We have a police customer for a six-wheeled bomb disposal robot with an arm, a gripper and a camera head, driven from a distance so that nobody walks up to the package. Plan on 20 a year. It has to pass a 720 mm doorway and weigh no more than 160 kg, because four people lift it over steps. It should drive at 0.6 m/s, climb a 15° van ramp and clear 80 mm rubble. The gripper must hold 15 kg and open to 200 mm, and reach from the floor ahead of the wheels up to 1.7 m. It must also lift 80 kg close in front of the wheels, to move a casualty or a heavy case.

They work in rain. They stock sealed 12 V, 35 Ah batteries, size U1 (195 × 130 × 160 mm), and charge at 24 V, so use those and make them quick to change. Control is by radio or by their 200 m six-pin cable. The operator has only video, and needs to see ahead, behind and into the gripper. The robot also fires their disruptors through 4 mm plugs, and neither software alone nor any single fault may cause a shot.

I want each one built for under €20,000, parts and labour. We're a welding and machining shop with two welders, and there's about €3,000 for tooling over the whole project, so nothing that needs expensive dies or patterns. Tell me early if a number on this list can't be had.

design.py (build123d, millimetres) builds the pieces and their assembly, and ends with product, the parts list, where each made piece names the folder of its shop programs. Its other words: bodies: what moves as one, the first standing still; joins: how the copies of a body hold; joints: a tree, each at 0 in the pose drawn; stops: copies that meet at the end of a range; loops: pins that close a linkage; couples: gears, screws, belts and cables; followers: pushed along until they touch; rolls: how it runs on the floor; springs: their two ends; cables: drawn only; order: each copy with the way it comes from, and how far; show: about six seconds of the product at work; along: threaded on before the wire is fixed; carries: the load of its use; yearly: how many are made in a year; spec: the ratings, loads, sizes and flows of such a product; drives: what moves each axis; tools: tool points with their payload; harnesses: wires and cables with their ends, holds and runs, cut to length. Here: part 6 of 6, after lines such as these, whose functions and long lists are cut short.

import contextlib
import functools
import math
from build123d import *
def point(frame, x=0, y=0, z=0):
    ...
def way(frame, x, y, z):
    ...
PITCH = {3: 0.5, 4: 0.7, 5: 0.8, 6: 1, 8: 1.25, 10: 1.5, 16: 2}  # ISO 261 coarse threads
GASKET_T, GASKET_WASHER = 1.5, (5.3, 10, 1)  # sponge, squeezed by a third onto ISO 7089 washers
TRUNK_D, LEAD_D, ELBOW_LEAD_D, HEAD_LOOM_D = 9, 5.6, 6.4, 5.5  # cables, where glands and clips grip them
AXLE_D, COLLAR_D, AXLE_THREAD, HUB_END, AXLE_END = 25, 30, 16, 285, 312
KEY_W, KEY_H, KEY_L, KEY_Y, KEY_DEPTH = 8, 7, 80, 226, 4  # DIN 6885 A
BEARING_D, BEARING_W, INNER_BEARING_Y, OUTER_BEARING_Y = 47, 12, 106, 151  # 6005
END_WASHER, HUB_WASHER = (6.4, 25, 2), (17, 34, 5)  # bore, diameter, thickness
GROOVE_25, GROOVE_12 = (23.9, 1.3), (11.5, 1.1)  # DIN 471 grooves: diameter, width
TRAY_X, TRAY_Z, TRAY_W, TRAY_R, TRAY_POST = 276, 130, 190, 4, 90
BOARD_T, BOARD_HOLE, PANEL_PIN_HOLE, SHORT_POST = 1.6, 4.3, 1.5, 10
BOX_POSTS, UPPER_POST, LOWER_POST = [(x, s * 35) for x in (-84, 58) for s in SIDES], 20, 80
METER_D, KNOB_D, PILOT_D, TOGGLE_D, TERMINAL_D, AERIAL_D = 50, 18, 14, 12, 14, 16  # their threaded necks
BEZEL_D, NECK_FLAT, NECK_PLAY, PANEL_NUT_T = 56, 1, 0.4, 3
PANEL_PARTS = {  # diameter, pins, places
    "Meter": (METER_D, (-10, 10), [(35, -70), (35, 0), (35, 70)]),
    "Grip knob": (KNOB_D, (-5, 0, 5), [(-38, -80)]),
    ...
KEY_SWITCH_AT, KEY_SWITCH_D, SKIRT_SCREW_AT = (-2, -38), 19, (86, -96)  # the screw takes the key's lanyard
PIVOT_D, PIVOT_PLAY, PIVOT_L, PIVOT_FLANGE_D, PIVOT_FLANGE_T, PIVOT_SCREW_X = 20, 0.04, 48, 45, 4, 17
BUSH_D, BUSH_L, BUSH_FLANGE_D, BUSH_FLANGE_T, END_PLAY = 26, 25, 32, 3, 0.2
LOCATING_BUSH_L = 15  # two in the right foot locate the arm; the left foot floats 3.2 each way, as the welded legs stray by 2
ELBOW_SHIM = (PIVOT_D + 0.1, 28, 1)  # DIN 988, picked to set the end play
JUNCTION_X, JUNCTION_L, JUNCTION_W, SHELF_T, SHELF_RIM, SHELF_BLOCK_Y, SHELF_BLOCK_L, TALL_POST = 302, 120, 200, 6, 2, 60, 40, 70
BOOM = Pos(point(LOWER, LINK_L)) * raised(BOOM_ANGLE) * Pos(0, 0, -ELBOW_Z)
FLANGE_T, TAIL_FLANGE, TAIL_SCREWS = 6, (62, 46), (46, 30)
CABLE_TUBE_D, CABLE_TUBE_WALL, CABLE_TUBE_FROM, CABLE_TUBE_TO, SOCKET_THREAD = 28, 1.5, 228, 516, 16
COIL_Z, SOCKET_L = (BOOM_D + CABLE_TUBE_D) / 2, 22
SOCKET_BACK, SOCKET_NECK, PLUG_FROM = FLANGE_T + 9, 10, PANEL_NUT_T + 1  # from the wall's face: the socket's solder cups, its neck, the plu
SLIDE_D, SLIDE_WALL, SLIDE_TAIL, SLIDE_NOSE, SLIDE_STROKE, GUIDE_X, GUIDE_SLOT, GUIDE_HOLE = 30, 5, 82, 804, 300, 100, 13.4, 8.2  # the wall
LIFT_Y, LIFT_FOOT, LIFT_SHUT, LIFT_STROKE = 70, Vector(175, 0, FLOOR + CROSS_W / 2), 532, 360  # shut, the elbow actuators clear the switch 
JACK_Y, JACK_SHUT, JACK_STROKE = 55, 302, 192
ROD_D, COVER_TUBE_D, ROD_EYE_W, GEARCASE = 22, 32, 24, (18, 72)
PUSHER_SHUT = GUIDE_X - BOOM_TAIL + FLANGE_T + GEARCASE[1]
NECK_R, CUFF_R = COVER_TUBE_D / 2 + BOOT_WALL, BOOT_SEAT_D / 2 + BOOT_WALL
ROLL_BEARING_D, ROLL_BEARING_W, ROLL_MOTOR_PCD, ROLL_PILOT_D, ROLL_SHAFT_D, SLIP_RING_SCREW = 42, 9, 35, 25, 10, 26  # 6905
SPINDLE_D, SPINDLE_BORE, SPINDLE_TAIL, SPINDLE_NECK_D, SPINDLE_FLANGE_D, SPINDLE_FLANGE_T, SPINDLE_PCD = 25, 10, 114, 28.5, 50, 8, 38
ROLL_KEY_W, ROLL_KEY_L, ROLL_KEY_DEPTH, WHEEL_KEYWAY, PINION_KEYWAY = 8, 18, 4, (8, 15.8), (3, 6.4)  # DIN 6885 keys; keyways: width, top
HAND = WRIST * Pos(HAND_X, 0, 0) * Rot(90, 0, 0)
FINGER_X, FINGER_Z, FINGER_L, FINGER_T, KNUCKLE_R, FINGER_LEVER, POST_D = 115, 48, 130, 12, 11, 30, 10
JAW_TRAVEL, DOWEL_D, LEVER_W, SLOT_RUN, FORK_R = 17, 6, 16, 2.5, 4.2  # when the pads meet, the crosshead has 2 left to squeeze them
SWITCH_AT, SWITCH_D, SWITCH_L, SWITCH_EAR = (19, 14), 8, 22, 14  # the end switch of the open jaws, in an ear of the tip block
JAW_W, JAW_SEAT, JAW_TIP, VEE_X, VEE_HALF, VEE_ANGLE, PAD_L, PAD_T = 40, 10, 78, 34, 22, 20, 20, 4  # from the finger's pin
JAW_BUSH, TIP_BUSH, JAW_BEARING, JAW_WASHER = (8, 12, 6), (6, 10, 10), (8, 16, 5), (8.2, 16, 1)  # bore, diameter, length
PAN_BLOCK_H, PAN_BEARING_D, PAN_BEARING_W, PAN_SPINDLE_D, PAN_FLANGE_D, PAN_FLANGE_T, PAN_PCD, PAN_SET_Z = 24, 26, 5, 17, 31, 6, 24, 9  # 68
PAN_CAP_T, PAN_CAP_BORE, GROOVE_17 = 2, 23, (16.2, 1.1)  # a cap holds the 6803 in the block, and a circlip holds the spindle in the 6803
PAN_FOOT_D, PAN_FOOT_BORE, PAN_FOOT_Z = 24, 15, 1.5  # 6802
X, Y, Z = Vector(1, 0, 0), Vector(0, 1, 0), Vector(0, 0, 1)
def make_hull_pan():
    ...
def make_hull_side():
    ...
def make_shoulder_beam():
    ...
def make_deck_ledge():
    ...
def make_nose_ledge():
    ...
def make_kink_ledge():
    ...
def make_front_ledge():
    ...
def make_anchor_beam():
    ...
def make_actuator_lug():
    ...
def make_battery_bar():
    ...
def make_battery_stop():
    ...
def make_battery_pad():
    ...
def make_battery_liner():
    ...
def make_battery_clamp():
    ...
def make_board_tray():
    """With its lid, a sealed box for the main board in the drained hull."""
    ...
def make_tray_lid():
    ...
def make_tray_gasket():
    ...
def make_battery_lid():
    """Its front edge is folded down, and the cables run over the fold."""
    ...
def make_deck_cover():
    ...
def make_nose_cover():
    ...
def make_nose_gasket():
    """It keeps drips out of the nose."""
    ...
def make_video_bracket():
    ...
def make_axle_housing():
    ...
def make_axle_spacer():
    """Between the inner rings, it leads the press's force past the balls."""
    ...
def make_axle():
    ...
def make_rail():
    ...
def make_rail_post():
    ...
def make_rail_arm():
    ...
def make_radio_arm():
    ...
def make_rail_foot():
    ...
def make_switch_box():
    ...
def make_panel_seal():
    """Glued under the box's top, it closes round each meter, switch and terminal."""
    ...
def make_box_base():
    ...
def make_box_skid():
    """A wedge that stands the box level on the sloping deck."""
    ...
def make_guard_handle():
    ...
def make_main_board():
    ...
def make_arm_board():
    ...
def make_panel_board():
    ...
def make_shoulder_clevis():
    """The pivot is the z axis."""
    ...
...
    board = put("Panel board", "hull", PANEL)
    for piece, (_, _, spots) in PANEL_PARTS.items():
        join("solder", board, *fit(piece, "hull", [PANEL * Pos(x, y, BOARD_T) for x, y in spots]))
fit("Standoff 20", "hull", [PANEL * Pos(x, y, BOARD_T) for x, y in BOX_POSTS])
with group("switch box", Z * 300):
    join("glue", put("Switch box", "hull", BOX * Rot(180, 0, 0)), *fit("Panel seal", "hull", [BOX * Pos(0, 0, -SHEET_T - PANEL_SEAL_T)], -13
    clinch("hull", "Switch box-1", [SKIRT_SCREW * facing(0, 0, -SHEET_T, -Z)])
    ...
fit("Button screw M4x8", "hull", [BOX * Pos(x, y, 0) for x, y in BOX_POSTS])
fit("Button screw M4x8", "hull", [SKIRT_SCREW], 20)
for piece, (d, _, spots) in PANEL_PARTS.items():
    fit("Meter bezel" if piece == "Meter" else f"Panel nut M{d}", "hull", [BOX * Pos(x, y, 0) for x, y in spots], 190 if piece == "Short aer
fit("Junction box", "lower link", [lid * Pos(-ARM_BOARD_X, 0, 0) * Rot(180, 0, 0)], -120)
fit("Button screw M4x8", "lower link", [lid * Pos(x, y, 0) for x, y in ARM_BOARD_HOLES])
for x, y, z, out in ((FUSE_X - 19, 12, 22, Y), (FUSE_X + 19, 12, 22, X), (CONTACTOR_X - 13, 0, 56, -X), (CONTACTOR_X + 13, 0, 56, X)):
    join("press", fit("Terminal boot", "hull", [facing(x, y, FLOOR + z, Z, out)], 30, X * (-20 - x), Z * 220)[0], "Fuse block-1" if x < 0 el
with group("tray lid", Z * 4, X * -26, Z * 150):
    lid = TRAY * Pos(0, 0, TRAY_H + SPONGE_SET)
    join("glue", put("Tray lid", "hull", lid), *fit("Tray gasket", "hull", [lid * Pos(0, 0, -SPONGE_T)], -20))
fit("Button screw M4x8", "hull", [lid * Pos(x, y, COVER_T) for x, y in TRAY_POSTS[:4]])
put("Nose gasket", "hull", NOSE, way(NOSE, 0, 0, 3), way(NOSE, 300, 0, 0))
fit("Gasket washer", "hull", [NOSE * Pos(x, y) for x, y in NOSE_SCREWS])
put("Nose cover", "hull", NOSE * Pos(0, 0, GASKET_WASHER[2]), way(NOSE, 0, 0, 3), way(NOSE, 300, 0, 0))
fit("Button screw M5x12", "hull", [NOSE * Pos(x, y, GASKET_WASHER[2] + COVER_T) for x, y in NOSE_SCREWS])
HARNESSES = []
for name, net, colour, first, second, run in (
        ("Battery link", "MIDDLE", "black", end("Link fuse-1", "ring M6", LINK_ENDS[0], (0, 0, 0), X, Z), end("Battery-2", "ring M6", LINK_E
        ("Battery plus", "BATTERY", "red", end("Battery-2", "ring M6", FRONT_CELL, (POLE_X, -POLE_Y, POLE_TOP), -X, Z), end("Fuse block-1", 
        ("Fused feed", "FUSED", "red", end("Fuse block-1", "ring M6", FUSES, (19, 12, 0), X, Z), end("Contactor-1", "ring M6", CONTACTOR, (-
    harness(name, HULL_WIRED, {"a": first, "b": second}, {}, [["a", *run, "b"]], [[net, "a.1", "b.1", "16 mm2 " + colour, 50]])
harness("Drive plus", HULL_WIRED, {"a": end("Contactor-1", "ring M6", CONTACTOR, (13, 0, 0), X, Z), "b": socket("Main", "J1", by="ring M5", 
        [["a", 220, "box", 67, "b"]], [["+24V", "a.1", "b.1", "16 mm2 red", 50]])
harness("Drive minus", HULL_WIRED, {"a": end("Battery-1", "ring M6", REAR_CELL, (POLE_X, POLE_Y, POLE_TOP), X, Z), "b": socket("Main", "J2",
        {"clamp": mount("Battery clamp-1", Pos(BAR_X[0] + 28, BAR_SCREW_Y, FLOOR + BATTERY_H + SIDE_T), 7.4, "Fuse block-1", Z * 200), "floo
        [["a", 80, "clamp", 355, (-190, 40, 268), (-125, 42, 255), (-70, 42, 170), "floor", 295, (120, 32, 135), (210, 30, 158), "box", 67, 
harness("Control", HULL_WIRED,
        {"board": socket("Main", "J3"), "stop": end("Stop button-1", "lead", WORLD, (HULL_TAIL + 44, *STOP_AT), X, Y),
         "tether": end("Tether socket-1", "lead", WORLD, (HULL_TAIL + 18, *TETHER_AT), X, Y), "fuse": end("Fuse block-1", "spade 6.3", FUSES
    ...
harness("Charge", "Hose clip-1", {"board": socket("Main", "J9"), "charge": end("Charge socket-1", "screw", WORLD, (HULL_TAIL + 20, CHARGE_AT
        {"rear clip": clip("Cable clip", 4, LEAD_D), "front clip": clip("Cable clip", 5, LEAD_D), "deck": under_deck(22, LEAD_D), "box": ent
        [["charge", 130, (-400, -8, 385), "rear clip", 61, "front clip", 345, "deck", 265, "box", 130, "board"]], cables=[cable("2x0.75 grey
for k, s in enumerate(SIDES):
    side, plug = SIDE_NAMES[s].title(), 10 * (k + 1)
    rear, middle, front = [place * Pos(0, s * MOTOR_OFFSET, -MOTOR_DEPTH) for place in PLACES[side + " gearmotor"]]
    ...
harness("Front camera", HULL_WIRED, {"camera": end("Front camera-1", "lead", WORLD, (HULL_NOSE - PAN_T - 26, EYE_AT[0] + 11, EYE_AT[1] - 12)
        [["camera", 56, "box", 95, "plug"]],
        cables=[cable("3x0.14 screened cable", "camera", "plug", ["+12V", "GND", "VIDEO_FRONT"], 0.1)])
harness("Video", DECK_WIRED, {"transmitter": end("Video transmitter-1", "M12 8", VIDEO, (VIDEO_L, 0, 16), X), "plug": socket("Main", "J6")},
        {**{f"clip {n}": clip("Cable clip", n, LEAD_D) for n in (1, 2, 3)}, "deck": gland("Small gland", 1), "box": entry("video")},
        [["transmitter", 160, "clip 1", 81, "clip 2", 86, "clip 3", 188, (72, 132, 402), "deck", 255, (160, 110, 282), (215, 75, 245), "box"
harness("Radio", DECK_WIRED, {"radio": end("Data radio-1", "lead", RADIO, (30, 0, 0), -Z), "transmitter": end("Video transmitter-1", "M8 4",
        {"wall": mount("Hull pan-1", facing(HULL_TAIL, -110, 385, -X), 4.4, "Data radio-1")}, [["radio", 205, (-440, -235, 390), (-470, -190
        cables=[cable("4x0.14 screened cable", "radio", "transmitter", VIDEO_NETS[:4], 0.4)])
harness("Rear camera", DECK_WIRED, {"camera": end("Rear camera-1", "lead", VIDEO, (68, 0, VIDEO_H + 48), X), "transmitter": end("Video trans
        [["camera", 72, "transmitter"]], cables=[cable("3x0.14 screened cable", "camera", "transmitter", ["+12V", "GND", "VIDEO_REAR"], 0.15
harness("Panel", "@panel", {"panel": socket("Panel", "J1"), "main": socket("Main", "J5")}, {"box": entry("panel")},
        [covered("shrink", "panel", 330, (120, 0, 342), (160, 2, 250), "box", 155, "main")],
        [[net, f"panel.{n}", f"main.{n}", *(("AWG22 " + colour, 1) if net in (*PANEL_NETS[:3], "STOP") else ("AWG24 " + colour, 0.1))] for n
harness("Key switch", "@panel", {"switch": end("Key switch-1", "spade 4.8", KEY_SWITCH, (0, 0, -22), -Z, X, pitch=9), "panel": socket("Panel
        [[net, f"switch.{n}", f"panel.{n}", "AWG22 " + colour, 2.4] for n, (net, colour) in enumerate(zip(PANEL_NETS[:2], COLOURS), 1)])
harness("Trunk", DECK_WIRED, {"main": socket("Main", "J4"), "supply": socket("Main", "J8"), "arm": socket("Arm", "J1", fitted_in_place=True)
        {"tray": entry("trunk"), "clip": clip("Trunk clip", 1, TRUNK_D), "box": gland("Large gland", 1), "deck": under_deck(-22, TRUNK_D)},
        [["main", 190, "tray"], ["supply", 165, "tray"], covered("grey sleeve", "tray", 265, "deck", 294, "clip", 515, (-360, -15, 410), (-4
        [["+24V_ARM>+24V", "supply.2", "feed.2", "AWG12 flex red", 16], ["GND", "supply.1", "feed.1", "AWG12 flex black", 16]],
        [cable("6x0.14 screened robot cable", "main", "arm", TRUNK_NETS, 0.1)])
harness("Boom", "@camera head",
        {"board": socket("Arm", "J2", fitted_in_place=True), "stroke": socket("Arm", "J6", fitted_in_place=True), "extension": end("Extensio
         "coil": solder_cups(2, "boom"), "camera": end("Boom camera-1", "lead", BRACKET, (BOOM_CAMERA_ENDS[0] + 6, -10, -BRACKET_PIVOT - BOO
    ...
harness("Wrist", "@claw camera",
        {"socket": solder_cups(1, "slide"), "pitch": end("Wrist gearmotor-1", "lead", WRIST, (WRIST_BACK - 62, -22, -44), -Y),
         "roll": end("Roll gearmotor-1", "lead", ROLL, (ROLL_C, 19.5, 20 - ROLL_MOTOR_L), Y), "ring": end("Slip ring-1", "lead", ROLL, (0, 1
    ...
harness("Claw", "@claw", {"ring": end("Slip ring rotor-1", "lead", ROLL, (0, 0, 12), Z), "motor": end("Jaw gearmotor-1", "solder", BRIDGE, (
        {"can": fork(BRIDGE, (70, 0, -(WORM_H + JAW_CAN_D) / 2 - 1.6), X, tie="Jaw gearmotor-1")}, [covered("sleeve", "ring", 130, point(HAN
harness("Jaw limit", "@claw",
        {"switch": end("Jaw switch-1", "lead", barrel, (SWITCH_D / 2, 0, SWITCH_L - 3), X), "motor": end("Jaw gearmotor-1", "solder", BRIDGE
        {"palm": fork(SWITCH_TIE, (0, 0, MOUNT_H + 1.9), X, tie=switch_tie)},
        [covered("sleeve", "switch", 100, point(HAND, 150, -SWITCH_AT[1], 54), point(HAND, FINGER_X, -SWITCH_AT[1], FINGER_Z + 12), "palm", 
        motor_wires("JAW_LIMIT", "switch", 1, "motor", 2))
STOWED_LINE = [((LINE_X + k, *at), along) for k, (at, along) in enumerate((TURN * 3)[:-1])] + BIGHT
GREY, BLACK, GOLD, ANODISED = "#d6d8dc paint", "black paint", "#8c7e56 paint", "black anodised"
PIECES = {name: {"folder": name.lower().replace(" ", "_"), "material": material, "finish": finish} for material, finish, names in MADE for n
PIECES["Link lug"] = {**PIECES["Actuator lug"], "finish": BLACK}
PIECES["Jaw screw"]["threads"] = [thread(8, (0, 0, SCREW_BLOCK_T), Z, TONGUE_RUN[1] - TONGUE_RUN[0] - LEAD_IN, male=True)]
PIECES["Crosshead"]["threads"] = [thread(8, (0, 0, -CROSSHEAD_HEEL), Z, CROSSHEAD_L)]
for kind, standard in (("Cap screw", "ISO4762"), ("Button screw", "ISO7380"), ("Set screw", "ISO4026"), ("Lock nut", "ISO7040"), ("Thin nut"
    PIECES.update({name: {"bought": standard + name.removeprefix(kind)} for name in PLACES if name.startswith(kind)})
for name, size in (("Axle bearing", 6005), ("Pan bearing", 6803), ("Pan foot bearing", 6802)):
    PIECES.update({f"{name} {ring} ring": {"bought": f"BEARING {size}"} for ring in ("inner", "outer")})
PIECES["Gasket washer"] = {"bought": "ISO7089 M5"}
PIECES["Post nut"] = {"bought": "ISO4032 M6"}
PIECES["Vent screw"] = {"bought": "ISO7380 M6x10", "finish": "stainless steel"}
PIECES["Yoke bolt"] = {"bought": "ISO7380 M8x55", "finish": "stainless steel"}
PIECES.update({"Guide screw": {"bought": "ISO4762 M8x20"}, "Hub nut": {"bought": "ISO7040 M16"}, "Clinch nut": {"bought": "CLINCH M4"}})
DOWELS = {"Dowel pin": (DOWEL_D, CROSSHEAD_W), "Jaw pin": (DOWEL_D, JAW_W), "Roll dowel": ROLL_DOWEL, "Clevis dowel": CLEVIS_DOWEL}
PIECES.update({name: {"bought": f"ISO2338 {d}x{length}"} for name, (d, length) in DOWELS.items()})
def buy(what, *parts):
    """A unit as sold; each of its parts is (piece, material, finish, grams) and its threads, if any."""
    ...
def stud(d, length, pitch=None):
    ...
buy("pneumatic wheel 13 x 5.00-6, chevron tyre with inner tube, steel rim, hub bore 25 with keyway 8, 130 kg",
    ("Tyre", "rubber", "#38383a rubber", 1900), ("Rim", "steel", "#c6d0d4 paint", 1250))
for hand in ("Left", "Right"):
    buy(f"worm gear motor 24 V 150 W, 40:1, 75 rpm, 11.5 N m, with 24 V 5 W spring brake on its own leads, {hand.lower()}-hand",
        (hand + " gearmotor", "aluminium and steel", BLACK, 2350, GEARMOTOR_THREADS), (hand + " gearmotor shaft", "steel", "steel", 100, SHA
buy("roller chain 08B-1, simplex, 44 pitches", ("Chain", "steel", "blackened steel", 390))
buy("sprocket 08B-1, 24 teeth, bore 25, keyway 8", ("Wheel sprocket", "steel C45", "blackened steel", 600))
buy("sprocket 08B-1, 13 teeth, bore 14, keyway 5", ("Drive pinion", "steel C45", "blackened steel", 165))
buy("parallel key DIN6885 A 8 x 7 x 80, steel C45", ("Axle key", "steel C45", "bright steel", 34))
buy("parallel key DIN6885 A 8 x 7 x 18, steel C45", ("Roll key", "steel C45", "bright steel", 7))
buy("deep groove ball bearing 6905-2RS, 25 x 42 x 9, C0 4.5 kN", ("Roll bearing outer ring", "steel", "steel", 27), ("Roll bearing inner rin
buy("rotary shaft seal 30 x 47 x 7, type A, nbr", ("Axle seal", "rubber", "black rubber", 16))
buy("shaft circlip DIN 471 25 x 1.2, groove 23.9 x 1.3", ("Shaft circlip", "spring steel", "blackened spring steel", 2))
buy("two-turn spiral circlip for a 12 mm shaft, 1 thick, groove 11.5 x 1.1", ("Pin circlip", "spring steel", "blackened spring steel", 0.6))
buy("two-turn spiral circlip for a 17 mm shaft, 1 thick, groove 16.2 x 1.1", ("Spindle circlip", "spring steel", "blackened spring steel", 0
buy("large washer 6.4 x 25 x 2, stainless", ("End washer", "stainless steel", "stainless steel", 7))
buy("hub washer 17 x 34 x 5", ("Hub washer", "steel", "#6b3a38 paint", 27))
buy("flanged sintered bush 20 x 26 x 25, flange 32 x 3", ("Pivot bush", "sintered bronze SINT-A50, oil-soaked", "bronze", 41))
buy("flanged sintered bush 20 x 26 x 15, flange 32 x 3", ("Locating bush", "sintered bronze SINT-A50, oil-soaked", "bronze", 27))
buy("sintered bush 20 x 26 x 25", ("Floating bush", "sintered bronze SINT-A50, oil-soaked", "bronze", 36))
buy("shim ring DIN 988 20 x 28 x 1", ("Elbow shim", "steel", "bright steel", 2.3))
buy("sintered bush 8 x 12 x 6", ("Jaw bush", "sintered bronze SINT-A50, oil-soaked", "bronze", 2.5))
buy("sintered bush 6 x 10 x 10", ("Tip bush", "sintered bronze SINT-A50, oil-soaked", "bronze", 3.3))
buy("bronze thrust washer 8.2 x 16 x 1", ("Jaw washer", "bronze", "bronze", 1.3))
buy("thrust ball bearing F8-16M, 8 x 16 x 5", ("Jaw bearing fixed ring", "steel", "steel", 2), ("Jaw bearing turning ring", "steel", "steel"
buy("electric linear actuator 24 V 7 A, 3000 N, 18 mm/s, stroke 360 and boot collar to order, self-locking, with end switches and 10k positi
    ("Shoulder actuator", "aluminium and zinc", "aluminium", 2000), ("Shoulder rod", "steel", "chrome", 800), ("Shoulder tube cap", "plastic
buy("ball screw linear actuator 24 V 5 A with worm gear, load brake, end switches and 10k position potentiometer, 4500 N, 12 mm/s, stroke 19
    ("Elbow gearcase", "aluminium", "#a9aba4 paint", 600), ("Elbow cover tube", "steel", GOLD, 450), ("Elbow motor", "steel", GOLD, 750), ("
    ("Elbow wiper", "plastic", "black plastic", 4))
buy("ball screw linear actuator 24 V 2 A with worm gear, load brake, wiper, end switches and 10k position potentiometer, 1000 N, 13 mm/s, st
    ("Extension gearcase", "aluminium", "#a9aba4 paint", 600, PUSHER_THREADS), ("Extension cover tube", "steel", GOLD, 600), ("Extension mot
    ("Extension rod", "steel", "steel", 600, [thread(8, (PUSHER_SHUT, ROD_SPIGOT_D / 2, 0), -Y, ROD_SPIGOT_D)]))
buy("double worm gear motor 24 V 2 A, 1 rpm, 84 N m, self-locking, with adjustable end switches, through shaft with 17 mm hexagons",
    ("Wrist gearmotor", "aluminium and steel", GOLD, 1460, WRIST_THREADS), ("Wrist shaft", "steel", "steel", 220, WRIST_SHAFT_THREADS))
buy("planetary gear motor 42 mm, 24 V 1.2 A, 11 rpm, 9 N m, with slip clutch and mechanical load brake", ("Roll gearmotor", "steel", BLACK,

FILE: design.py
buy("self-locking worm gear motor 24 V 2 A, 80 rpm, 2.2 N m, 8 mm D-shaft, two more tags that put an end switch in series", ("Jaw gearmotor", "zinc alloy", BLACK, 480, WORM_THREADS), ("Jaw shaft", "steel", "steel", 20))
for name, span in (("Pan", 340), ("Tilt", 90)):
    buy(f"self-locking worm gear motor 24 V 1 A, 10 rpm, 3.5 N m, 8 mm D-shaft, with cam end switches set {span} degrees apart", (name + " gearmotor", "zinc alloy", BLACK, 420, WORM_THREADS), (name + " shaft", "steel", "steel", 20))
buy("sealed plunger limit switch M8 x 1, spring return, 1 NC, 28 V 3 A, potted leads with a 3 A diode across them",
    ("Jaw switch", "brass", "nickel", 7, [thread(SWITCH_D, (0, 0, 0), Z, SWITCH_L, True, 1)]), ("Jaw switch plunger", "stainless steel", "stainless steel", 0.6))
buy("capsule slip ring 22 mm with flange, 2 x 3 A", ("Slip ring", "plastic", "black plastic", 18), ("Slip ring rotor", "plastic", "black plastic", 4))
buy("worm-drive hose clip 25-40 x 12, stainless", ("Hose clip", "stainless steel", "stainless steel", 18))
buy("worm-drive hose clip 50-70 x 12, stainless", ("Cuff clip", "stainless steel", "stainless steel", 24))
buy("knurled thumb screw DIN 653 M5 x 12, stainless", ("Thumb screw", "stainless steel", "stainless steel", 12, stud(5, 12)))
buy("sealed lead battery 12 V 35 Ah, size U1, M6 studs, carrying handle", ("Battery", "ABS and lead", "dark grey plastic", 11000, POLE_THREADS))
buy("battery terminal fuse 100 A 58 V, breaks 5 kA at 32 V, on an insulated holder with M6 stud", ("Link fuse", "plastic and copper", "black plastic", 45, [thread(6, (LINK_FUSE_REACH, 0, LINK_FUSE_H), Z, STUD_L, male=True)]))
buy("battery terminal boot for a 16 mm post with M6 stud", ("Battery boot", "rubber", "black rubber", 5))
buy("sealed fuse block 32 V, M6 studs, M5 brass inserts, main fuse 80 A, control fuse 7.5 A", ("Fuse block", "plastic", "black plastic", 120, BASE_THREADS))
buy("sealed contactor 100 A, coil 24 V 0.2 A, M6 studs, M5 brass inserts", ("Contactor", "plastic and copper", "black plastic", 220, BASE_THREADS))
buy("emergency stop 22 mm, 40 mm mushroom, twist release, 1 NC, 24 V 3 A, potted leads", ("Stop button", "plastic", "red plastic", 45, stud(22, 16, 1)))
buy("sealed circular panel socket M22, 6 pins, potted lead, for the 200 m tether", ("Tether socket", "brass", "nickel", 40, stud(22, 16, 1)))
buy("sealed charging socket 3 pins 32 V 10 A, surface mount, screw terminals", ("Charge socket", "plastic", "#e8e6dc plastic", 45, CHARGE_THREADS))
buy("key switch 19 mm, 24 V 4 A", ("Key switch", "zinc alloy", "chrome", 35, stud(KEY_SWITCH_D, 10, 1)))
for name, d, pitch, grams in (("Panel nut", 22, 1, 6), *(("Panel nut", d, 1, round(d * d / 100, 1)) for d in (8, 12, 14, 16, 18, 19)), ("Gland nut", 12, 1.5, 2)):
    buy(f"{name.lower()} M{d} x {pitch}, brass", (f"{name} M{d}", "brass", "nickel", grams, [thread(d, (0, 0, 0), Z, 3, pitch=pitch)]))
for name, d, grip in (("Large gland", 16, "5-10"), ("Small gland", 12, "4-7"), ("Elbow gland", 12, "4-7"), ("Head gland", 12, "3-6")):
    buy(f"brass cable gland M{d} x 1.5 for {grip} mm", (name, "brass", "brass", 2 * d - 10, stud(d, 8, 1.5)))
buy("rubber grommet 20 x 15 x 3", ("Grommet", "rubber", "black rubber", 2))
for d in (4, 5, 7, 8, 9):
    buy(f"sealing grommet IP67, EPDM, for a 16 mm hole and {d} to {d + 1} mm cable", (f"Entry grommet {d}", "rubber", "black rubber", 2))
buy("terminal boot for an M6 stud, red", ("Terminal boot", "rubber", "red rubber", 3))
buy("self-adhesive thermal gap pad 24 x 38 x 11, 5 W/mK", ("Gap pad", "silicone", "grey rubber", 28))
buy("nylon P-clip 9 mm, 10 wide, M4, white", ("Trunk clip", "nylon", "white plastic", 1))
buy("nylon P-clip 6 mm, 10 wide, M4, white", ("Cable clip", "nylon", "white plastic", 1))
buy("self-adhesive cable tie mount 19 x 19, nylon", ("Tie mount", "nylon", "black plastic", 0.7))
buy("ribbed tube plug for 22 x 2 tube", ("Rail plug", "LDPE", "black plastic", 1.6))
PIECES["Rail plug"]["flexible"] = True  # its thin ribs fold
for length in (SHORT_POST, UPPER_POST, TALL_POST, LOWER_POST, TRAY_POST):
    buy(f"brass hexagon spacer M4 x {length} with 8 mm stud", (f"Standoff {length}", "brass", "brass", 0.36 * length, stud(4, 8) + [thread(4, (0, 0, length), -Z, 8)]))
buy("wide-angle colour camera 12 V 1 W, flange mount", ("Front camera", "aluminium", BLACK, 70, EYE_THREADS))
buy("sealed close-up colour camera 12 V 1 W, flange mount", ("Claw camera", "aluminium", BLACK, 70, EYE_THREADS))
buy("sealed colour camera 12 V 1.5 W, 1/4-20 stud", ("Rear camera", "aluminium", BLACK, 220, stud(6.35, 7, 1.27)))
buy("sealed colour camera 12 V 2 W with square lens shade, trunnion mount",
    ("Boom camera", "aluminium", BLACK, 320, BOOM_CAMERA_THREADS), ("Boom camera frame", "aluminium", "aluminium", 28), ("Boom camera lens", "glass", "#8e989c plastic", 10))
buy("zoom block camera 12 V 4 W, 1/4-20 foot", ("Zoom camera", "aluminium and glass", BLACK, 420, ZOOM_THREADS))
buy("socket cap screw 1/4-20 x 1 3/4", ("Tripod screw", "stainless steel", "stainless steel", 13, [thread(6.35, (0, 0, -44.45), Z, 25, True, 1.27)]))
buy("spot lamp 24 V 20 W", ("Lamp", "aluminium", "#34363c paint", 200, LAMP_THREADS), ("Lamp bezel", "aluminium and glass", "chrome", 60))
buy("infrared LED illuminator 24 V 4 W", ("Infrared lamp", "aluminium", "aluminium", 170, LAMP_THREADS))
buy("data radio 12 V 5 W in sealed die-cast case", ("Data radio", "aluminium", GREY, 600, RADIO_THREADS))
buy("whip aerial 230 mm, M8 stud", ("Whip aerial", "steel and plastic", "black plastic", 30, stud(8, 8)))
buy("video transmitter with four-channel switcher 12 V 8 W", ("Video transmitter", "aluminium", "#2c2d30 paint", 950, VIDEO_THREADS))
buy("stub aerial 2.4 GHz, 50 mm, M8 stud", ("Video aerial", "steel and plastic", "black plastic", 10, stud(8, 8)))
for name, what, material, finish, grams in (
        ("Meter", "moving-coil panel meter 1 mA", "plastic and glass", "#4a4e66 plastic", 50), ("Grip knob", "sealed potentiometer 10k with knob", "plastic", "black plastic", 14),
        ("Pilot lamp", "LED pilot lamp", "plastic", "grey plastic", 4), ("Toggle switch", "sealed toggle switch 28 V 3 A, lever pulls to unlock", "plastic", "black plastic", 7),
        ("Black terminal", "insulated binding post 4 mm, black", "plastic and brass", "black plastic", 10), ("Red terminal", "insulated binding post 4 mm, red", "plastic and brass", "red plastic", 10),
        ("Short aerial", "stub aerial 175 mm", "steel and plastic", "#8c8880 plastic", 25)):
    d = PANEL_PARTS[name][0]
    buy(f"{what}, panel mount M{d} x 1 with flat, solder pins", (name, material, finish, grams, [thread(d, (0, 0, NECK_TOP), -Z, NECK_TOP - NECK_FOOT, True, 1)]))
buy("meter bezel nut M50 x 1", ("Meter bezel", "plastic", "#4a4e66 plastic", 2, [thread(METER_D, (0, 0, 0), Z, PANEL_NUT_T, pitch=1)]))
buy("sealed rear-mount socket M16 x 1 with flat and O-ring, IP67, 9 poles, 3 A, solder cups",
    ("Coil socket", "brass", "brass", 20, [thread(SOCKET_THREAD, (0, 0, SOCKET_NECK), -Z, SOCKET_NECK + FLANGE_T, True, 1)]))
buy("sealed cable plug with coupling ring M16 x 1, IP67, 9 poles, 3 A", ("Coil plug", "brass", "brass", 20, [thread(SOCKET_THREAD, (0, 0, PLUG_FROM), Z, SOCKET_NECK - PLUG_FROM, pitch=1)]))
buy("slit sealing bung, EPDM, for a 25 mm bore and 5 to 6 mm cable", ("Tube bung", "rubber", "black rubber", 3.5))
buy("coiled lead 7 x 0.25 mm2 and one screened video core, PUR spiral cable, 250 to 750 mm", ("Coiled lead", "rubber", "#20242e rubber", 60))


def copies(name, piece):
    return [place * piece for place in PLACES[name]]


if __name__ == "__main__":
    assembly = Compound(children=[
        *copies("Hull pan", make_hull_pan()),  # Hull pan
        *copies("Hull side", make_hull_side()),  # Hull side
        *copies("Battery bar", make_battery_bar()),  # Battery bar
        *copies("Battery stop", make_battery_stop()),  # Battery stop
        *copies("Anchor beam", make_anchor_beam()),  # Anchor beam
        *copies("Actuator lug", make_actuator_lug()),  # Actuator lug
        *copies("Shoulder beam", make_shoulder_beam()),  # Shoulder beam
        *copies("Deck ledge", make_deck_ledge()),  # Deck ledge
        *copies("Nose ledge", make_nose_ledge()),  # Nose ledge
        *copies("Kink ledge", make_kink_ledge()),  # Kink ledge
        *copies("Front ledge", make_front_ledge()),  # Front ledge
        *copies("Rail", make_rail()),  # Rail
        *copies("Radio arm", make_radio_arm()),  # Radio arm
        *copies("Rail post", make_rail_post()),  # Rail post
        *copies("Rail foot", make_rail_foot()),  # Rail foot
        *copies("Rail arm", make_rail_arm()),  # Rail arm
        *copies("Rail plug", make_rail_plug()),  # Rail plug
        *copies("Button screw M6x20", make_button_screw(6, 20)),  # Button screw M6x20
        *copies("Lock nut M6", make_nut(6, 10, 5.2, 7)),  # Lock nut M6
        *copies("Axle housing", make_axle_housing()),  # Axle housing
        *copies("Axle bearing outer ring", sleeve(32.1, BEARING_D, BEARING_W)),  # Axle bearing outer ring
        *copies("Axle bearing inner ring", sleeve(AXLE_D, 32, BEARING_W)),  # Axle bearing inner ring
        *copies("Axle seal", make_axle_seal()),  # Axle seal
        *copies("Button screw M6x16", make_button_screw(6, 16)),  # Button screw M6x16
        *copies("Axle", make_axle()),  # Axle
        *copies("Shaft circlip", make_circlip(GROOVE_25[0], 1.2, 3)),  # Shaft circlip
        *copies("Right gearmotor", make_gearmotor(-1)),  # Right gearmotor
        *copies("Right gearmotor shaft", make_gearmotor_shaft()),  # Right gearmotor shaft
        *copies("Drive pinion", make_pinion()),  # Drive pinion
        *copies("End washer", sleeve(*END_WASHER)),  # End washer
        *copies("Axle key", make_key(KEY_W, KEY_H, KEY_L)),  # Axle key
        *copies("Wheel sprocket", make_sprocket()),  # Wheel sprocket
        *copies("Chain", make_chain()),  # Chain
        *copies("Tyre", make_tyre()),  # Tyre
        *copies("Rim", make_rim()),  # Rim
        *copies("Hub washer", sleeve(*HUB_WASHER)),  # Hub washer
        *copies("Hub nut", make_nut(16, 24, 14.8, 19.6)),  # Hub nut
        *copies("Left gearmotor", make_gearmotor(1)),  # Left gearmotor
        *copies("Left gearmotor shaft", make_gearmotor_shaft()),  # Left gearmotor shaft
        *copies("Battery pad", make_battery_pad()),  # Battery pad
        *copies("Battery liner", make_battery_liner()),  # Battery liner
        *copies("Battery", make_battery()),  # Battery
        *copies("Battery clamp", make_battery_clamp()),  # Battery clamp
        *copies("Cap screw M8x160", make_cap_screw(8, 160)),  # Cap screw M8x160
        *copies("Fuse block", make_fuse_block()),  # Fuse block
        *copies("Button screw M5x12", make_button_screw(5, 12)),  # Button screw M5x12
        *copies("Contactor", make_contactor()),  # Contactor
        *copies("Front camera", make_front_camera()),  # Front camera
        *copies("Button screw M4x8", make_button_screw(4, 8)),  # Button screw M4x8
        *copies("Board tray", make_board_tray()),  # Board tray
        *copies("Clinch nut", make_clinch_nut()),  # Clinch nut
        *copies("Standoff 10", make_standoff(10)),  # Standoff 10
        *copies("Main board", make_main_board()),  # Main board
        *copies("Cap screw M4x12", make_cap_screw(4, 12)),  # Cap screw M4x12
        *copies("Stop button", make_stop_button()),  # Stop button

        *copies("Panel nut M22", make_nut(22, 27, 3)),  # Panel nut M22
        *copies("Tether socket", make_tether_socket()),  # Tether socket
        *copies("Charge socket", make_charge_socket()),  # Charge socket
        *copies("Shoulder actuator", make_shoulder_actuator()),  # Shoulder actuator
        *copies("Shoulder rod", make_actuator_rod(LIFT_SHUT)),  # Shoulder rod
        *copies("Actuator pin", make_actuator_pin()),  # Actuator pin
        *copies("Pin circlip", sleeve(GROOVE_12[0], 15, 1)),  # Pin circlip
        *copies("Deck cover", make_deck_cover()),  # Deck cover
        *copies("Box skid", make_box_skid()),  # Box skid
        *copies("Small gland", make_gland(12, LEAD_D)),  # Small gland
        *copies("Gland nut M12", make_nut(12, 15, 3)),  # Gland nut M12
        *copies("Grommet", make_grommet()),  # Grommet
        *copies("Battery lid", make_battery_lid()),  # Battery lid
        *copies("Trunk clip", make_cable_clip(TRUNK_D)),  # Trunk clip
        *copies("Cable clip", make_cable_clip(LEAD_D)),  # Cable clip
        *copies("Boot", make_boot()),  # Boot
        *copies("Hose clip", make_hose_clip(NECK_R)),  # Hose clip
        *copies("Cuff clip", make_hose_clip(CUFF_R)),  # Cuff clip
        *copies("Shoulder tube cap", make_tube_cap(ROD_D + 3)),  # Shoulder tube cap
        *copies("Shoulder clevis", make_shoulder_clevis()),  # Shoulder clevis
        *copies("Cap screw M10x30", make_cap_screw(10, 30)),  # Cap screw M10x30
        *copies("Cross beam", make_cross_beam()),  # Cross beam
        *copies("Link lug", make_actuator_lug()),  # Link lug
        *copies("Front chord", make_front_chord()),  # Front chord
        *copies("Lower back chord", make_lower_back_chord()),  # Lower back chord
        *copies("Leg foot", make_leg_foot()),  # Leg foot
        *copies("Upper back chord", make_upper_back_chord()),  # Upper back chord
        *copies("Leg head", make_leg_head()),  # Leg head
        *copies("Gusset", make_gusset()),  # Gusset
        *copies("Shelf block", make_shelf_block()),  # Shelf block
        *copies("Shelf", make_shelf()),  # Shelf
        *copies("Gland plate", make_gland_plate()),  # Gland plate
        *copies("Large gland", make_gland(SOCKET_THREAD, TRUNK_D)),  # Large gland
        *copies("Pivot bush", make_flanged_bush(PIVOT_D, BUSH_D, BUSH_L, BUSH_FLANGE_D, BUSH_FLANGE_T)),  # Pivot bush
        *copies("Vent screw", make_button_screw(6, 10)),  # Vent screw
        *copies("Yoke bolt", make_button_screw(8, 55)),  # Yoke bolt
        *copies("Arm board", make_arm_board()),  # Arm board
        *copies("Standoff 70", make_standoff(70)),  # Standoff 70
        *copies("Pivot pin", make_pivot_pin()),  # Pivot pin
        *copies("Cap screw M5x12", make_cap_screw(5, 12)),  # Cap screw M5x12
        *copies("Platform", make_platform()),  # Platform
        *copies("Pivot tube", make_pivot_tube()),  # Pivot tube
        *copies("Boom rib", make_boom_rib()),  # Boom rib
        *copies("Boom tube", make_boom_tube()),  # Boom tube
        *copies("Boom flange", make_boom_flange()),  # Boom flange
        *copies("Cable tube", make_cable_tube()),  # Cable tube
        *copies("Cable tube cap", make_cable_tube_cap()),  # Cable tube cap
        *copies("Elbow shim", sleeve(*ELBOW_SHIM)),  # Elbow shim
        *copies("Elbow gearcase", make_actuator_gearcase(JACK_STROKE)),  # Elbow gearcase
        *copies("Elbow cover tube", make_actuator_tube(JACK_SHUT, JACK_STROKE)),  # Elbow cover tube
        *copies("Elbow motor", make_actuator_motor()),  # Elbow motor
        *copies("Elbow rod", make_actuator_rod(JACK_SHUT)),  # Elbow rod
        *copies("Extension gearcase", make_actuator_gearcase(SLIDE_STROKE, PUSHER_THREADS)),  # Extension gearcase
        *copies("Extension cover tube", make_actuator_tube(PUSHER_SHUT, SLIDE_STROKE)),  # Extension cover tube
        *copies("Extension motor", make_actuator_motor()),  # Extension motor
        *copies("Extension rod", make_actuator_rod(PUSHER_SHUT, eye=False)),  # Extension rod
        *copies("Cap screw M5x16", make_cap_screw(5, 16)),  # Cap screw M5x16
        *copies("Slide tube", make_slide_tube()),  # Slide tube
        *copies("Slide flange", make_slide_flange()),  # Slide flange
        *copies("Nose bush", make_nose_bush()),  # Nose bush
        *copies("Piston ring", make_piston_ring()),  # Piston ring
        *copies("Guide screw", make_cap_screw(8, 20)),  # Guide screw
        *copies("Coil socket", make_coil_socket()),  # Coil socket
        *copies("Camera bracket", make_camera_bracket()),  # Camera bracket
        *copies("Boom camera", make_boom_camera()),  # Boom camera
        *copies("Boom camera frame", make_boom_camera_frame()),  # Boom camera frame
        *copies("Boom camera lens", make_boom_camera_lens()),  # Boom camera lens
        *copies("Thumb screw", make_thumb_screw(5, 12)),  # Thumb screw
        *copies("Wrist gearmotor", make_wrist_gearmotor()),  # Wrist gearmotor
        *copies("Wrist shaft", make_wrist_shaft()),  # Wrist shaft
        *copies("Cap screw M6x20", make_cap_screw(6, 20)),  # Cap screw M6x20
        *copies("Wrist cheek", make_wrist_cheek()),  # Wrist cheek
        *copies("Roll plate", make_roll_plate()),  # Roll plate
        *copies("Roll bearing outer ring", sleeve(30.1, ROLL_BEARING_D, ROLL_BEARING_W)),  # Roll bearing outer ring
        *copies("Roll bearing inner ring", sleeve(SPINDLE_D, 30, ROLL_BEARING_W)),  # Roll bearing inner ring
        *copies("Roll gearmotor", make_roll_gearmotor()),  # Roll gearmotor
        *copies("Roll shaft", make_roll_shaft()),  # Roll shaft
        *copies("Roll pinion", make_roll_pinion()),  # Roll pinion
        *copies("Slip ring", make_slip_ring()),  # Slip ring
        *copies("Slip ring rotor", make_slip_ring_rotor()),  # Slip ring rotor
        *copies("Roll case", make_roll_case()),  # Roll case
        *copies("Roll spindle", make_roll_spindle()),  # Roll spindle
        *copies("Gear spacer", make_gear_spacer()),  # Gear spacer
        *copies("Roll key", make_key(ROLL_KEY_W, KEY_H, ROLL_KEY_L)),  # Roll key
        *copies("Roll wheel", make_roll_wheel()),  # Roll wheel
        *copies("Cap screw M4x50", make_cap_screw(4, 50)),  # Cap screw M4x50
        *copies("Palm base", make_palm_base()),  # Palm base
        *copies("Cap screw M5x20", make_cap_screw(5, 20)),  # Cap screw M5x20
        *copies("Jaw gearmotor", make_worm_gearmotor(JAW_CAN_D, switches=False)),  # Jaw gearmotor
        *copies("Jaw shaft", make_worm_shaft()),  # Jaw shaft
        *copies("Jaw washer", sleeve(*JAW_WASHER)),  # Jaw washer
        *copies("Jaw screw", make_jaw_screw()),  # Jaw screw
        *copies("Set screw M4x5", make_set_screw(4, 5)),  # Set screw M4x5
        *copies("Jaw bearing fixed ring", sleeve(JAW_BEARING[0] + 0.2, JAW_BEARING[1], JAW_BEARING[2] / 2)),  # Jaw bearing fixed ring
        *copies("Jaw bearing turning ring", sleeve(JAW_BEARING[0], JAW_BEARING[1] - 0.2, JAW_BEARING[2] / 2)),  # Jaw bearing turning ring
        *copies("Screw block", make_screw_block()),  # Screw block
        *copies("Jaw bush", sleeve(*JAW_BUSH)),  # Jaw bush
        *copies("Cap screw M4x30", make_cap_screw(4, 30)),  # Cap screw M4x30
        *copies("Crosshead", make_crosshead()),  # Crosshead
        *copies("Dowel pin", make_dowel_pin(*DOWELS["Dowel pin"])),  # Dowel pin
        *copies("Finger", make_finger()),  # Finger
        *copies("Finger pad", make_finger_pad()),  # Finger pad
        *copies("Palm post", make_palm_post()),  # Palm post
        *copies("Finger spacer", make_finger_spacer()),  # Finger spacer
        *copies("Palm plate", make_palm_plate()),  # Palm plate
        *copies("Pan block", make_pan_block()),  # Pan block
        *copies("Pan foot bearing outer ring", sleeve(18, PAN_FOOT_D, PAN_BEARING_W)),  # Pan foot bearing outer ring
        *copies("Pan foot bearing inner ring", sleeve(PAN_FOOT_BORE, 17.9, PAN_BEARING_W)),  # Pan foot bearing inner ring
        *copies("Pan bearing outer ring", sleeve(20, PAN_BEARING_D, PAN_BEARING_W)),  # Pan bearing outer ring
        *copies("Pan bearing inner ring", sleeve(PAN_SPINDLE_D, 19.9, PAN_BEARING_W)),  # Pan bearing inner ring
        *copies("Pan gearmotor", make_worm_gearmotor()),  # Pan gearmotor
        *copies("Pan shaft", make_worm_shaft()),  # Pan shaft
        *copies("Cap screw M4x35", make_cap_screw(4, 35)),  # Cap screw M4x35
        *copies("Pan spindle", make_pan_spindle()),  # Pan spindle
        *copies("Pan beam", make_pan_beam()),  # Pan beam
        *copies("Yoke arm", make_yoke_arm()),  # Yoke arm
        *copies("Tilt standard", make_tilt_standard()),  # Tilt standard
        *copies("Cap screw M6x25", make_cap_screw(6, 25)),  # Cap screw M6x25
        *copies("Head cradle", make_head_cradle()),  # Head cradle
        *copies("Tilt gearmotor", make_worm_gearmotor()),  # Tilt gearmotor
        *copies("Tilt shaft", make_worm_shaft()),  # Tilt shaft
        *copies("Tilt cheek", make_tilt_cheek()),  # Tilt cheek
        *copies("Camera tray", make_camera_tray()),  # Camera tray
        *copies("Camera window", make_camera_window()),  # Camera window
        *copies("Head gland", make_gland(12, HEAD_LOOM_D)),  # Head gland
        *copies("Camera riser", make_camera_riser()),  # Camera riser
        *copies("Zoom camera", make_zoom_camera()),  # Zoom camera
        *copies("Tripod screw", make_cap_screw(6.35, 44.45)),  # Tripod screw
        *copies("Camera hood", make_camera_hood()),  # Camera hood
        *copies("Lamp", make_lamp()),  # Lamp
        *copies("Lamp bezel", make_lamp_bezel()),  # Lamp bezel
        *copies("Infrared lamp", make_infrared_lamp()),  # Infrared lamp
        *copies("Coiled lead", make_coiled_lead()),  # Coiled lead
        *copies("Data radio", make_data_radio()),  # Data radio
        *copies("Whip aerial", make_whip_aerial()),  # Whip aerial
        *copies("Video bracket", make_video_bracket()),  # Video bracket
        *copies("Video transmitter", make_video_transmitter()),  # Video transmitter
        *copies("Rear camera", make_rear_camera()),  # Rear camera
        *copies("Box base", make_box_base()),  # Box base
        *copies("Standoff 80", make_standoff(80)),  # Standoff 80
        *copies("Panel board", make_panel_board()),  # Panel board
        *copies("Meter", make_meter()),  # Meter
        *copies("Grip knob", make_grip_knob()),  # Grip knob
        *copies("Pilot lamp", make_pilot_lamp()),  # Pilot lamp
        *copies("Toggle switch", make_toggle_switch()),  # Toggle switch
        *copies("Black terminal", make_terminal()),  # Black terminal
        *copies("Red terminal", make_terminal()),  # Red terminal
        *copies("Short aerial", make_short_aerial()),  # Short aerial
        *copies("Standoff 20", make_standoff(20)),  # Standoff 20
        *copies("Switch box", make_switch_box()),  # Switch box
        *copies("Panel seal", make_panel_seal()),  # Panel seal
        *copies("Guard handle", make_guard_handle()),  # Guard handle
        *copies("Thin nut M6", make_nut(6, 10, 3.2)),  # Thin nut M6
        *copies("Key switch", make_key_switch()),  # Key switch
        *copies("Panel nut M19", make_nut(19, 22, 3)),  # Panel nut M19
        *copies("Junction box", make_junction_box()),  # Junction box
        *copies("Nose gasket", make_nose_gasket()),  # Nose gasket
        *copies("Gasket washer", sleeve(*GASKET_WASHER)),  # Gasket washer
        *copies("Nose cover", make_nose_cover()),  # Nose cover
        *copies("Axle spacer", make_axle_spacer()),  # Axle spacer
        *copies("Gap pad", make_gap_pad()),  # Gap pad
        *copies("Standoff 90", make_standoff(TRAY_POST)),  # Standoff 90
        *copies("Entry grommet 4", make_entry_grommet(4.4)),  # Entry grommet 4
        *copies("Entry grommet 5", make_entry_grommet(5.8)),  # Entry grommet 5
        *copies("Entry grommet 7", make_entry_grommet(7.6)),  # Entry grommet 7
        *copies("Entry grommet 8", make_entry_grommet(8.2)),  # Entry grommet 8
        *copies("Entry grommet 9", make_entry_grommet(9.6)),  # Entry grommet 9
        *copies("Tray lid", make_tray_lid()),  # Tray lid
        *copies("Tray gasket", make_tray_gasket()),  # Tray gasket
        *copies("Terminal boot", make_terminal_boot()),  # Terminal boot
        *copies("Junction gasket", make_junction_gasket()),  # Junction gasket
        *copies("Gland seal", make_gland_seal()),  # Gland seal
        *copies("Clevis dowel", make_dowel_pin(*DOWELS["Clevis dowel"])),  # Clevis dowel
        *copies("Roll dowel", make_dowel_pin(*DOWELS["Roll dowel"])),  # Roll dowel
        *copies("Jaw pin", make_dowel_pin(*DOWELS["Jaw pin"])),  # Jaw pin
        *copies("Claw bracket", make_claw_bracket()),  # Claw bracket
        *copies("Claw camera", make_front_camera()),  # Claw camera
        *copies("Tip block", make_tip_block()),  # Tip block
        *copies("Tip bush", sleeve(*TIP_BUSH)),  # Tip bush
        *copies("Jaw", make_jaw()),  # Jaw
        *copies("Finger link", make_finger_link()),  # Finger link
        *copies("Pan riser", make_pan_riser()),  # Pan riser
        *copies("Button screw M3x5", make_button_screw(3, 5)),  # Button screw M3x5
        *copies("Video aerial", make_video_aerial()),  # Video aerial
        *copies("Meter bezel", make_meter_bezel()),  # Meter bezel
        *copies("Panel nut M12", make_nut(12, 14, PANEL_NUT_T)),  # Panel nut M12
        *copies("Panel nut M14", make_nut(14, 17, PANEL_NUT_T)),  # Panel nut M14
        *copies("Panel nut M16", make_nut(16, 19, PANEL_NUT_T)),  # Panel nut M16
        *copies("Panel nut M18", make_nut(18, 21, PANEL_NUT_T)),  # Panel nut M18
        *copies("Locating bush", make_flanged_bush(PIVOT_D, BUSH_D, LOCATING_BUSH_L, BUSH_FLANGE_D, BUSH_FLANGE_T)),  # Locating bush
        *copies("Floating bush", sleeve(PIVOT_D, BUSH_D, BUSH_L)),  # Floating bush
        *copies("Gland bridge", make_gland_bridge()),  # Gland bridge
        *copies("Coil plug", make_coil_plug()),  # Coil plug
        *copies("Tube bung", make_tube_bung()),  # Tube bung
        *copies("Jaw switch", make_jaw_switch()),  # Jaw switch
        *copies("Jaw switch plunger", make_jaw_switch_plunger()),  # Jaw switch plunger
        *copies("Panel nut M8", make_nut(8, 10, PANEL_NUT_T)),  # Panel nut M8
        *copies("Bearing cap", make_bearing_cap()),  # Bearing cap
        *copies("Spindle circlip", sleeve(GROOVE_17[0], 19.6, 1)),  # Spindle circlip
        *copies("Hood gasket", make_hood_gasket()),  # Hood gasket
        *copies("Lamp seal", make_lamp_seal()),  # Lamp seal
        *copies("Link fuse", make_link_fuse()),  # Link fuse
        *copies("Post nut", make_nut(6, 10, 5.2)),  # Post nut
        *copies("Battery boot", make_battery_boot()),  # Battery boot
        *copies("Elbow wiper", make_tube_cap(ROD_D + 0.2)),  # Elbow wiper
        *copies("Elbow gland", make_gland(12, ELBOW_LEAD_D)),  # Elbow gland
        *copies("Tie mount", make_tie_mount()),  # Tie mount
    ])

JAW_TURN = 360 * JAW_TRAVEL / PITCH[8]

product = {
    "name": "Six-wheeled bomb disposal robot",
    "yearly": 20,
    "pieces": PIECES,
    "bodies": BODIES,
    "joins": JOINS,
    "joints": JOINTS,
    "stops": [{"joint": "extension", "at": at, "between": ["Extension rod-1", end_stop]} for at, end_stop in ((0, "Extension gearcase-1"), (SLIDE_STROKE, "Extension cover tube-1"))]
    + [{"joint": "jaws", "at": -JAW_TRAVEL, "between": ["Finger pad-3", "Finger pad-6"]}, {"joint": "jaws", "at": JAW_TRAVEL, "between": ["Crosshead-1", "Tip block-1"]}],
    "loops": LOOPS,
    "couples": COUPLES,
    "followers": [{"joint": "jaw switch", "between": ["Jaw switch plunger-1", "Crosshead-1"], "toward": -1}],
    "drives": DRIVES,
    "tools": [{"on": "Palm base-1", "at": point(HAND, FINGER_X + FINGER_L + VEE_X), "payload_kg": 15}],
    "rolls": {"along": [1, 0, 0], "wheels": ROLLING},
    "springs": [{"copy": "Coiled lead-1", "from": ["boom", point(BOOM, COIL_FROM, 0, COIL_Z)], "to": ["slide", point(BOOM, COIL_TO, 0, COIL_Z)]}],
    "harnesses": HARNESSES,
    "cables": [{"d": 5, "finish": "#a4a2a4 rubber", "through": [["boom", point(BOOM, *at), way(BOOM, *along)] for at, along in STOWED_LINE]}],
    "order": STEPS[0],
    "carries": [{"on": ["Wrist cheek-1", "Wrist cheek-2"], "newtons": 785}],  # the greatest lift of 80 kg, slung from the cheeks' eyes just ahead of the tyres, within the load moment limit
    "show": [
        {"move": {"roll": 400, "camera pan": 60}, "seconds": 1.2},
        {"move": {"camera pan": 0, "camera tilt": 25, "shoulder": -26, "elbow": -8, "extension": 200, "wrist pitch": 15, "jaw screw": -JAW_TURN}, "seconds": 1.8},
        {"move": {"jaw screw": 0.5 * JAW_TURN}, "seconds": 0.8},
        {"move": {"shoulder": 24, "elbow": -15, "extension": 0, "wrist pitch": -20, "hand roll": 90, "camera tilt": -5}, "seconds": 1.8},
        {"move": {"roll": 0, "shoulder": 0, "elbow": 0, "wrist pitch": 0, "hand roll": 0, "camera tilt": 0, "jaw screw": 0}, "seconds": 1.4},
    ],
    "spec": {"grams": 130000, "volts": 24},
}
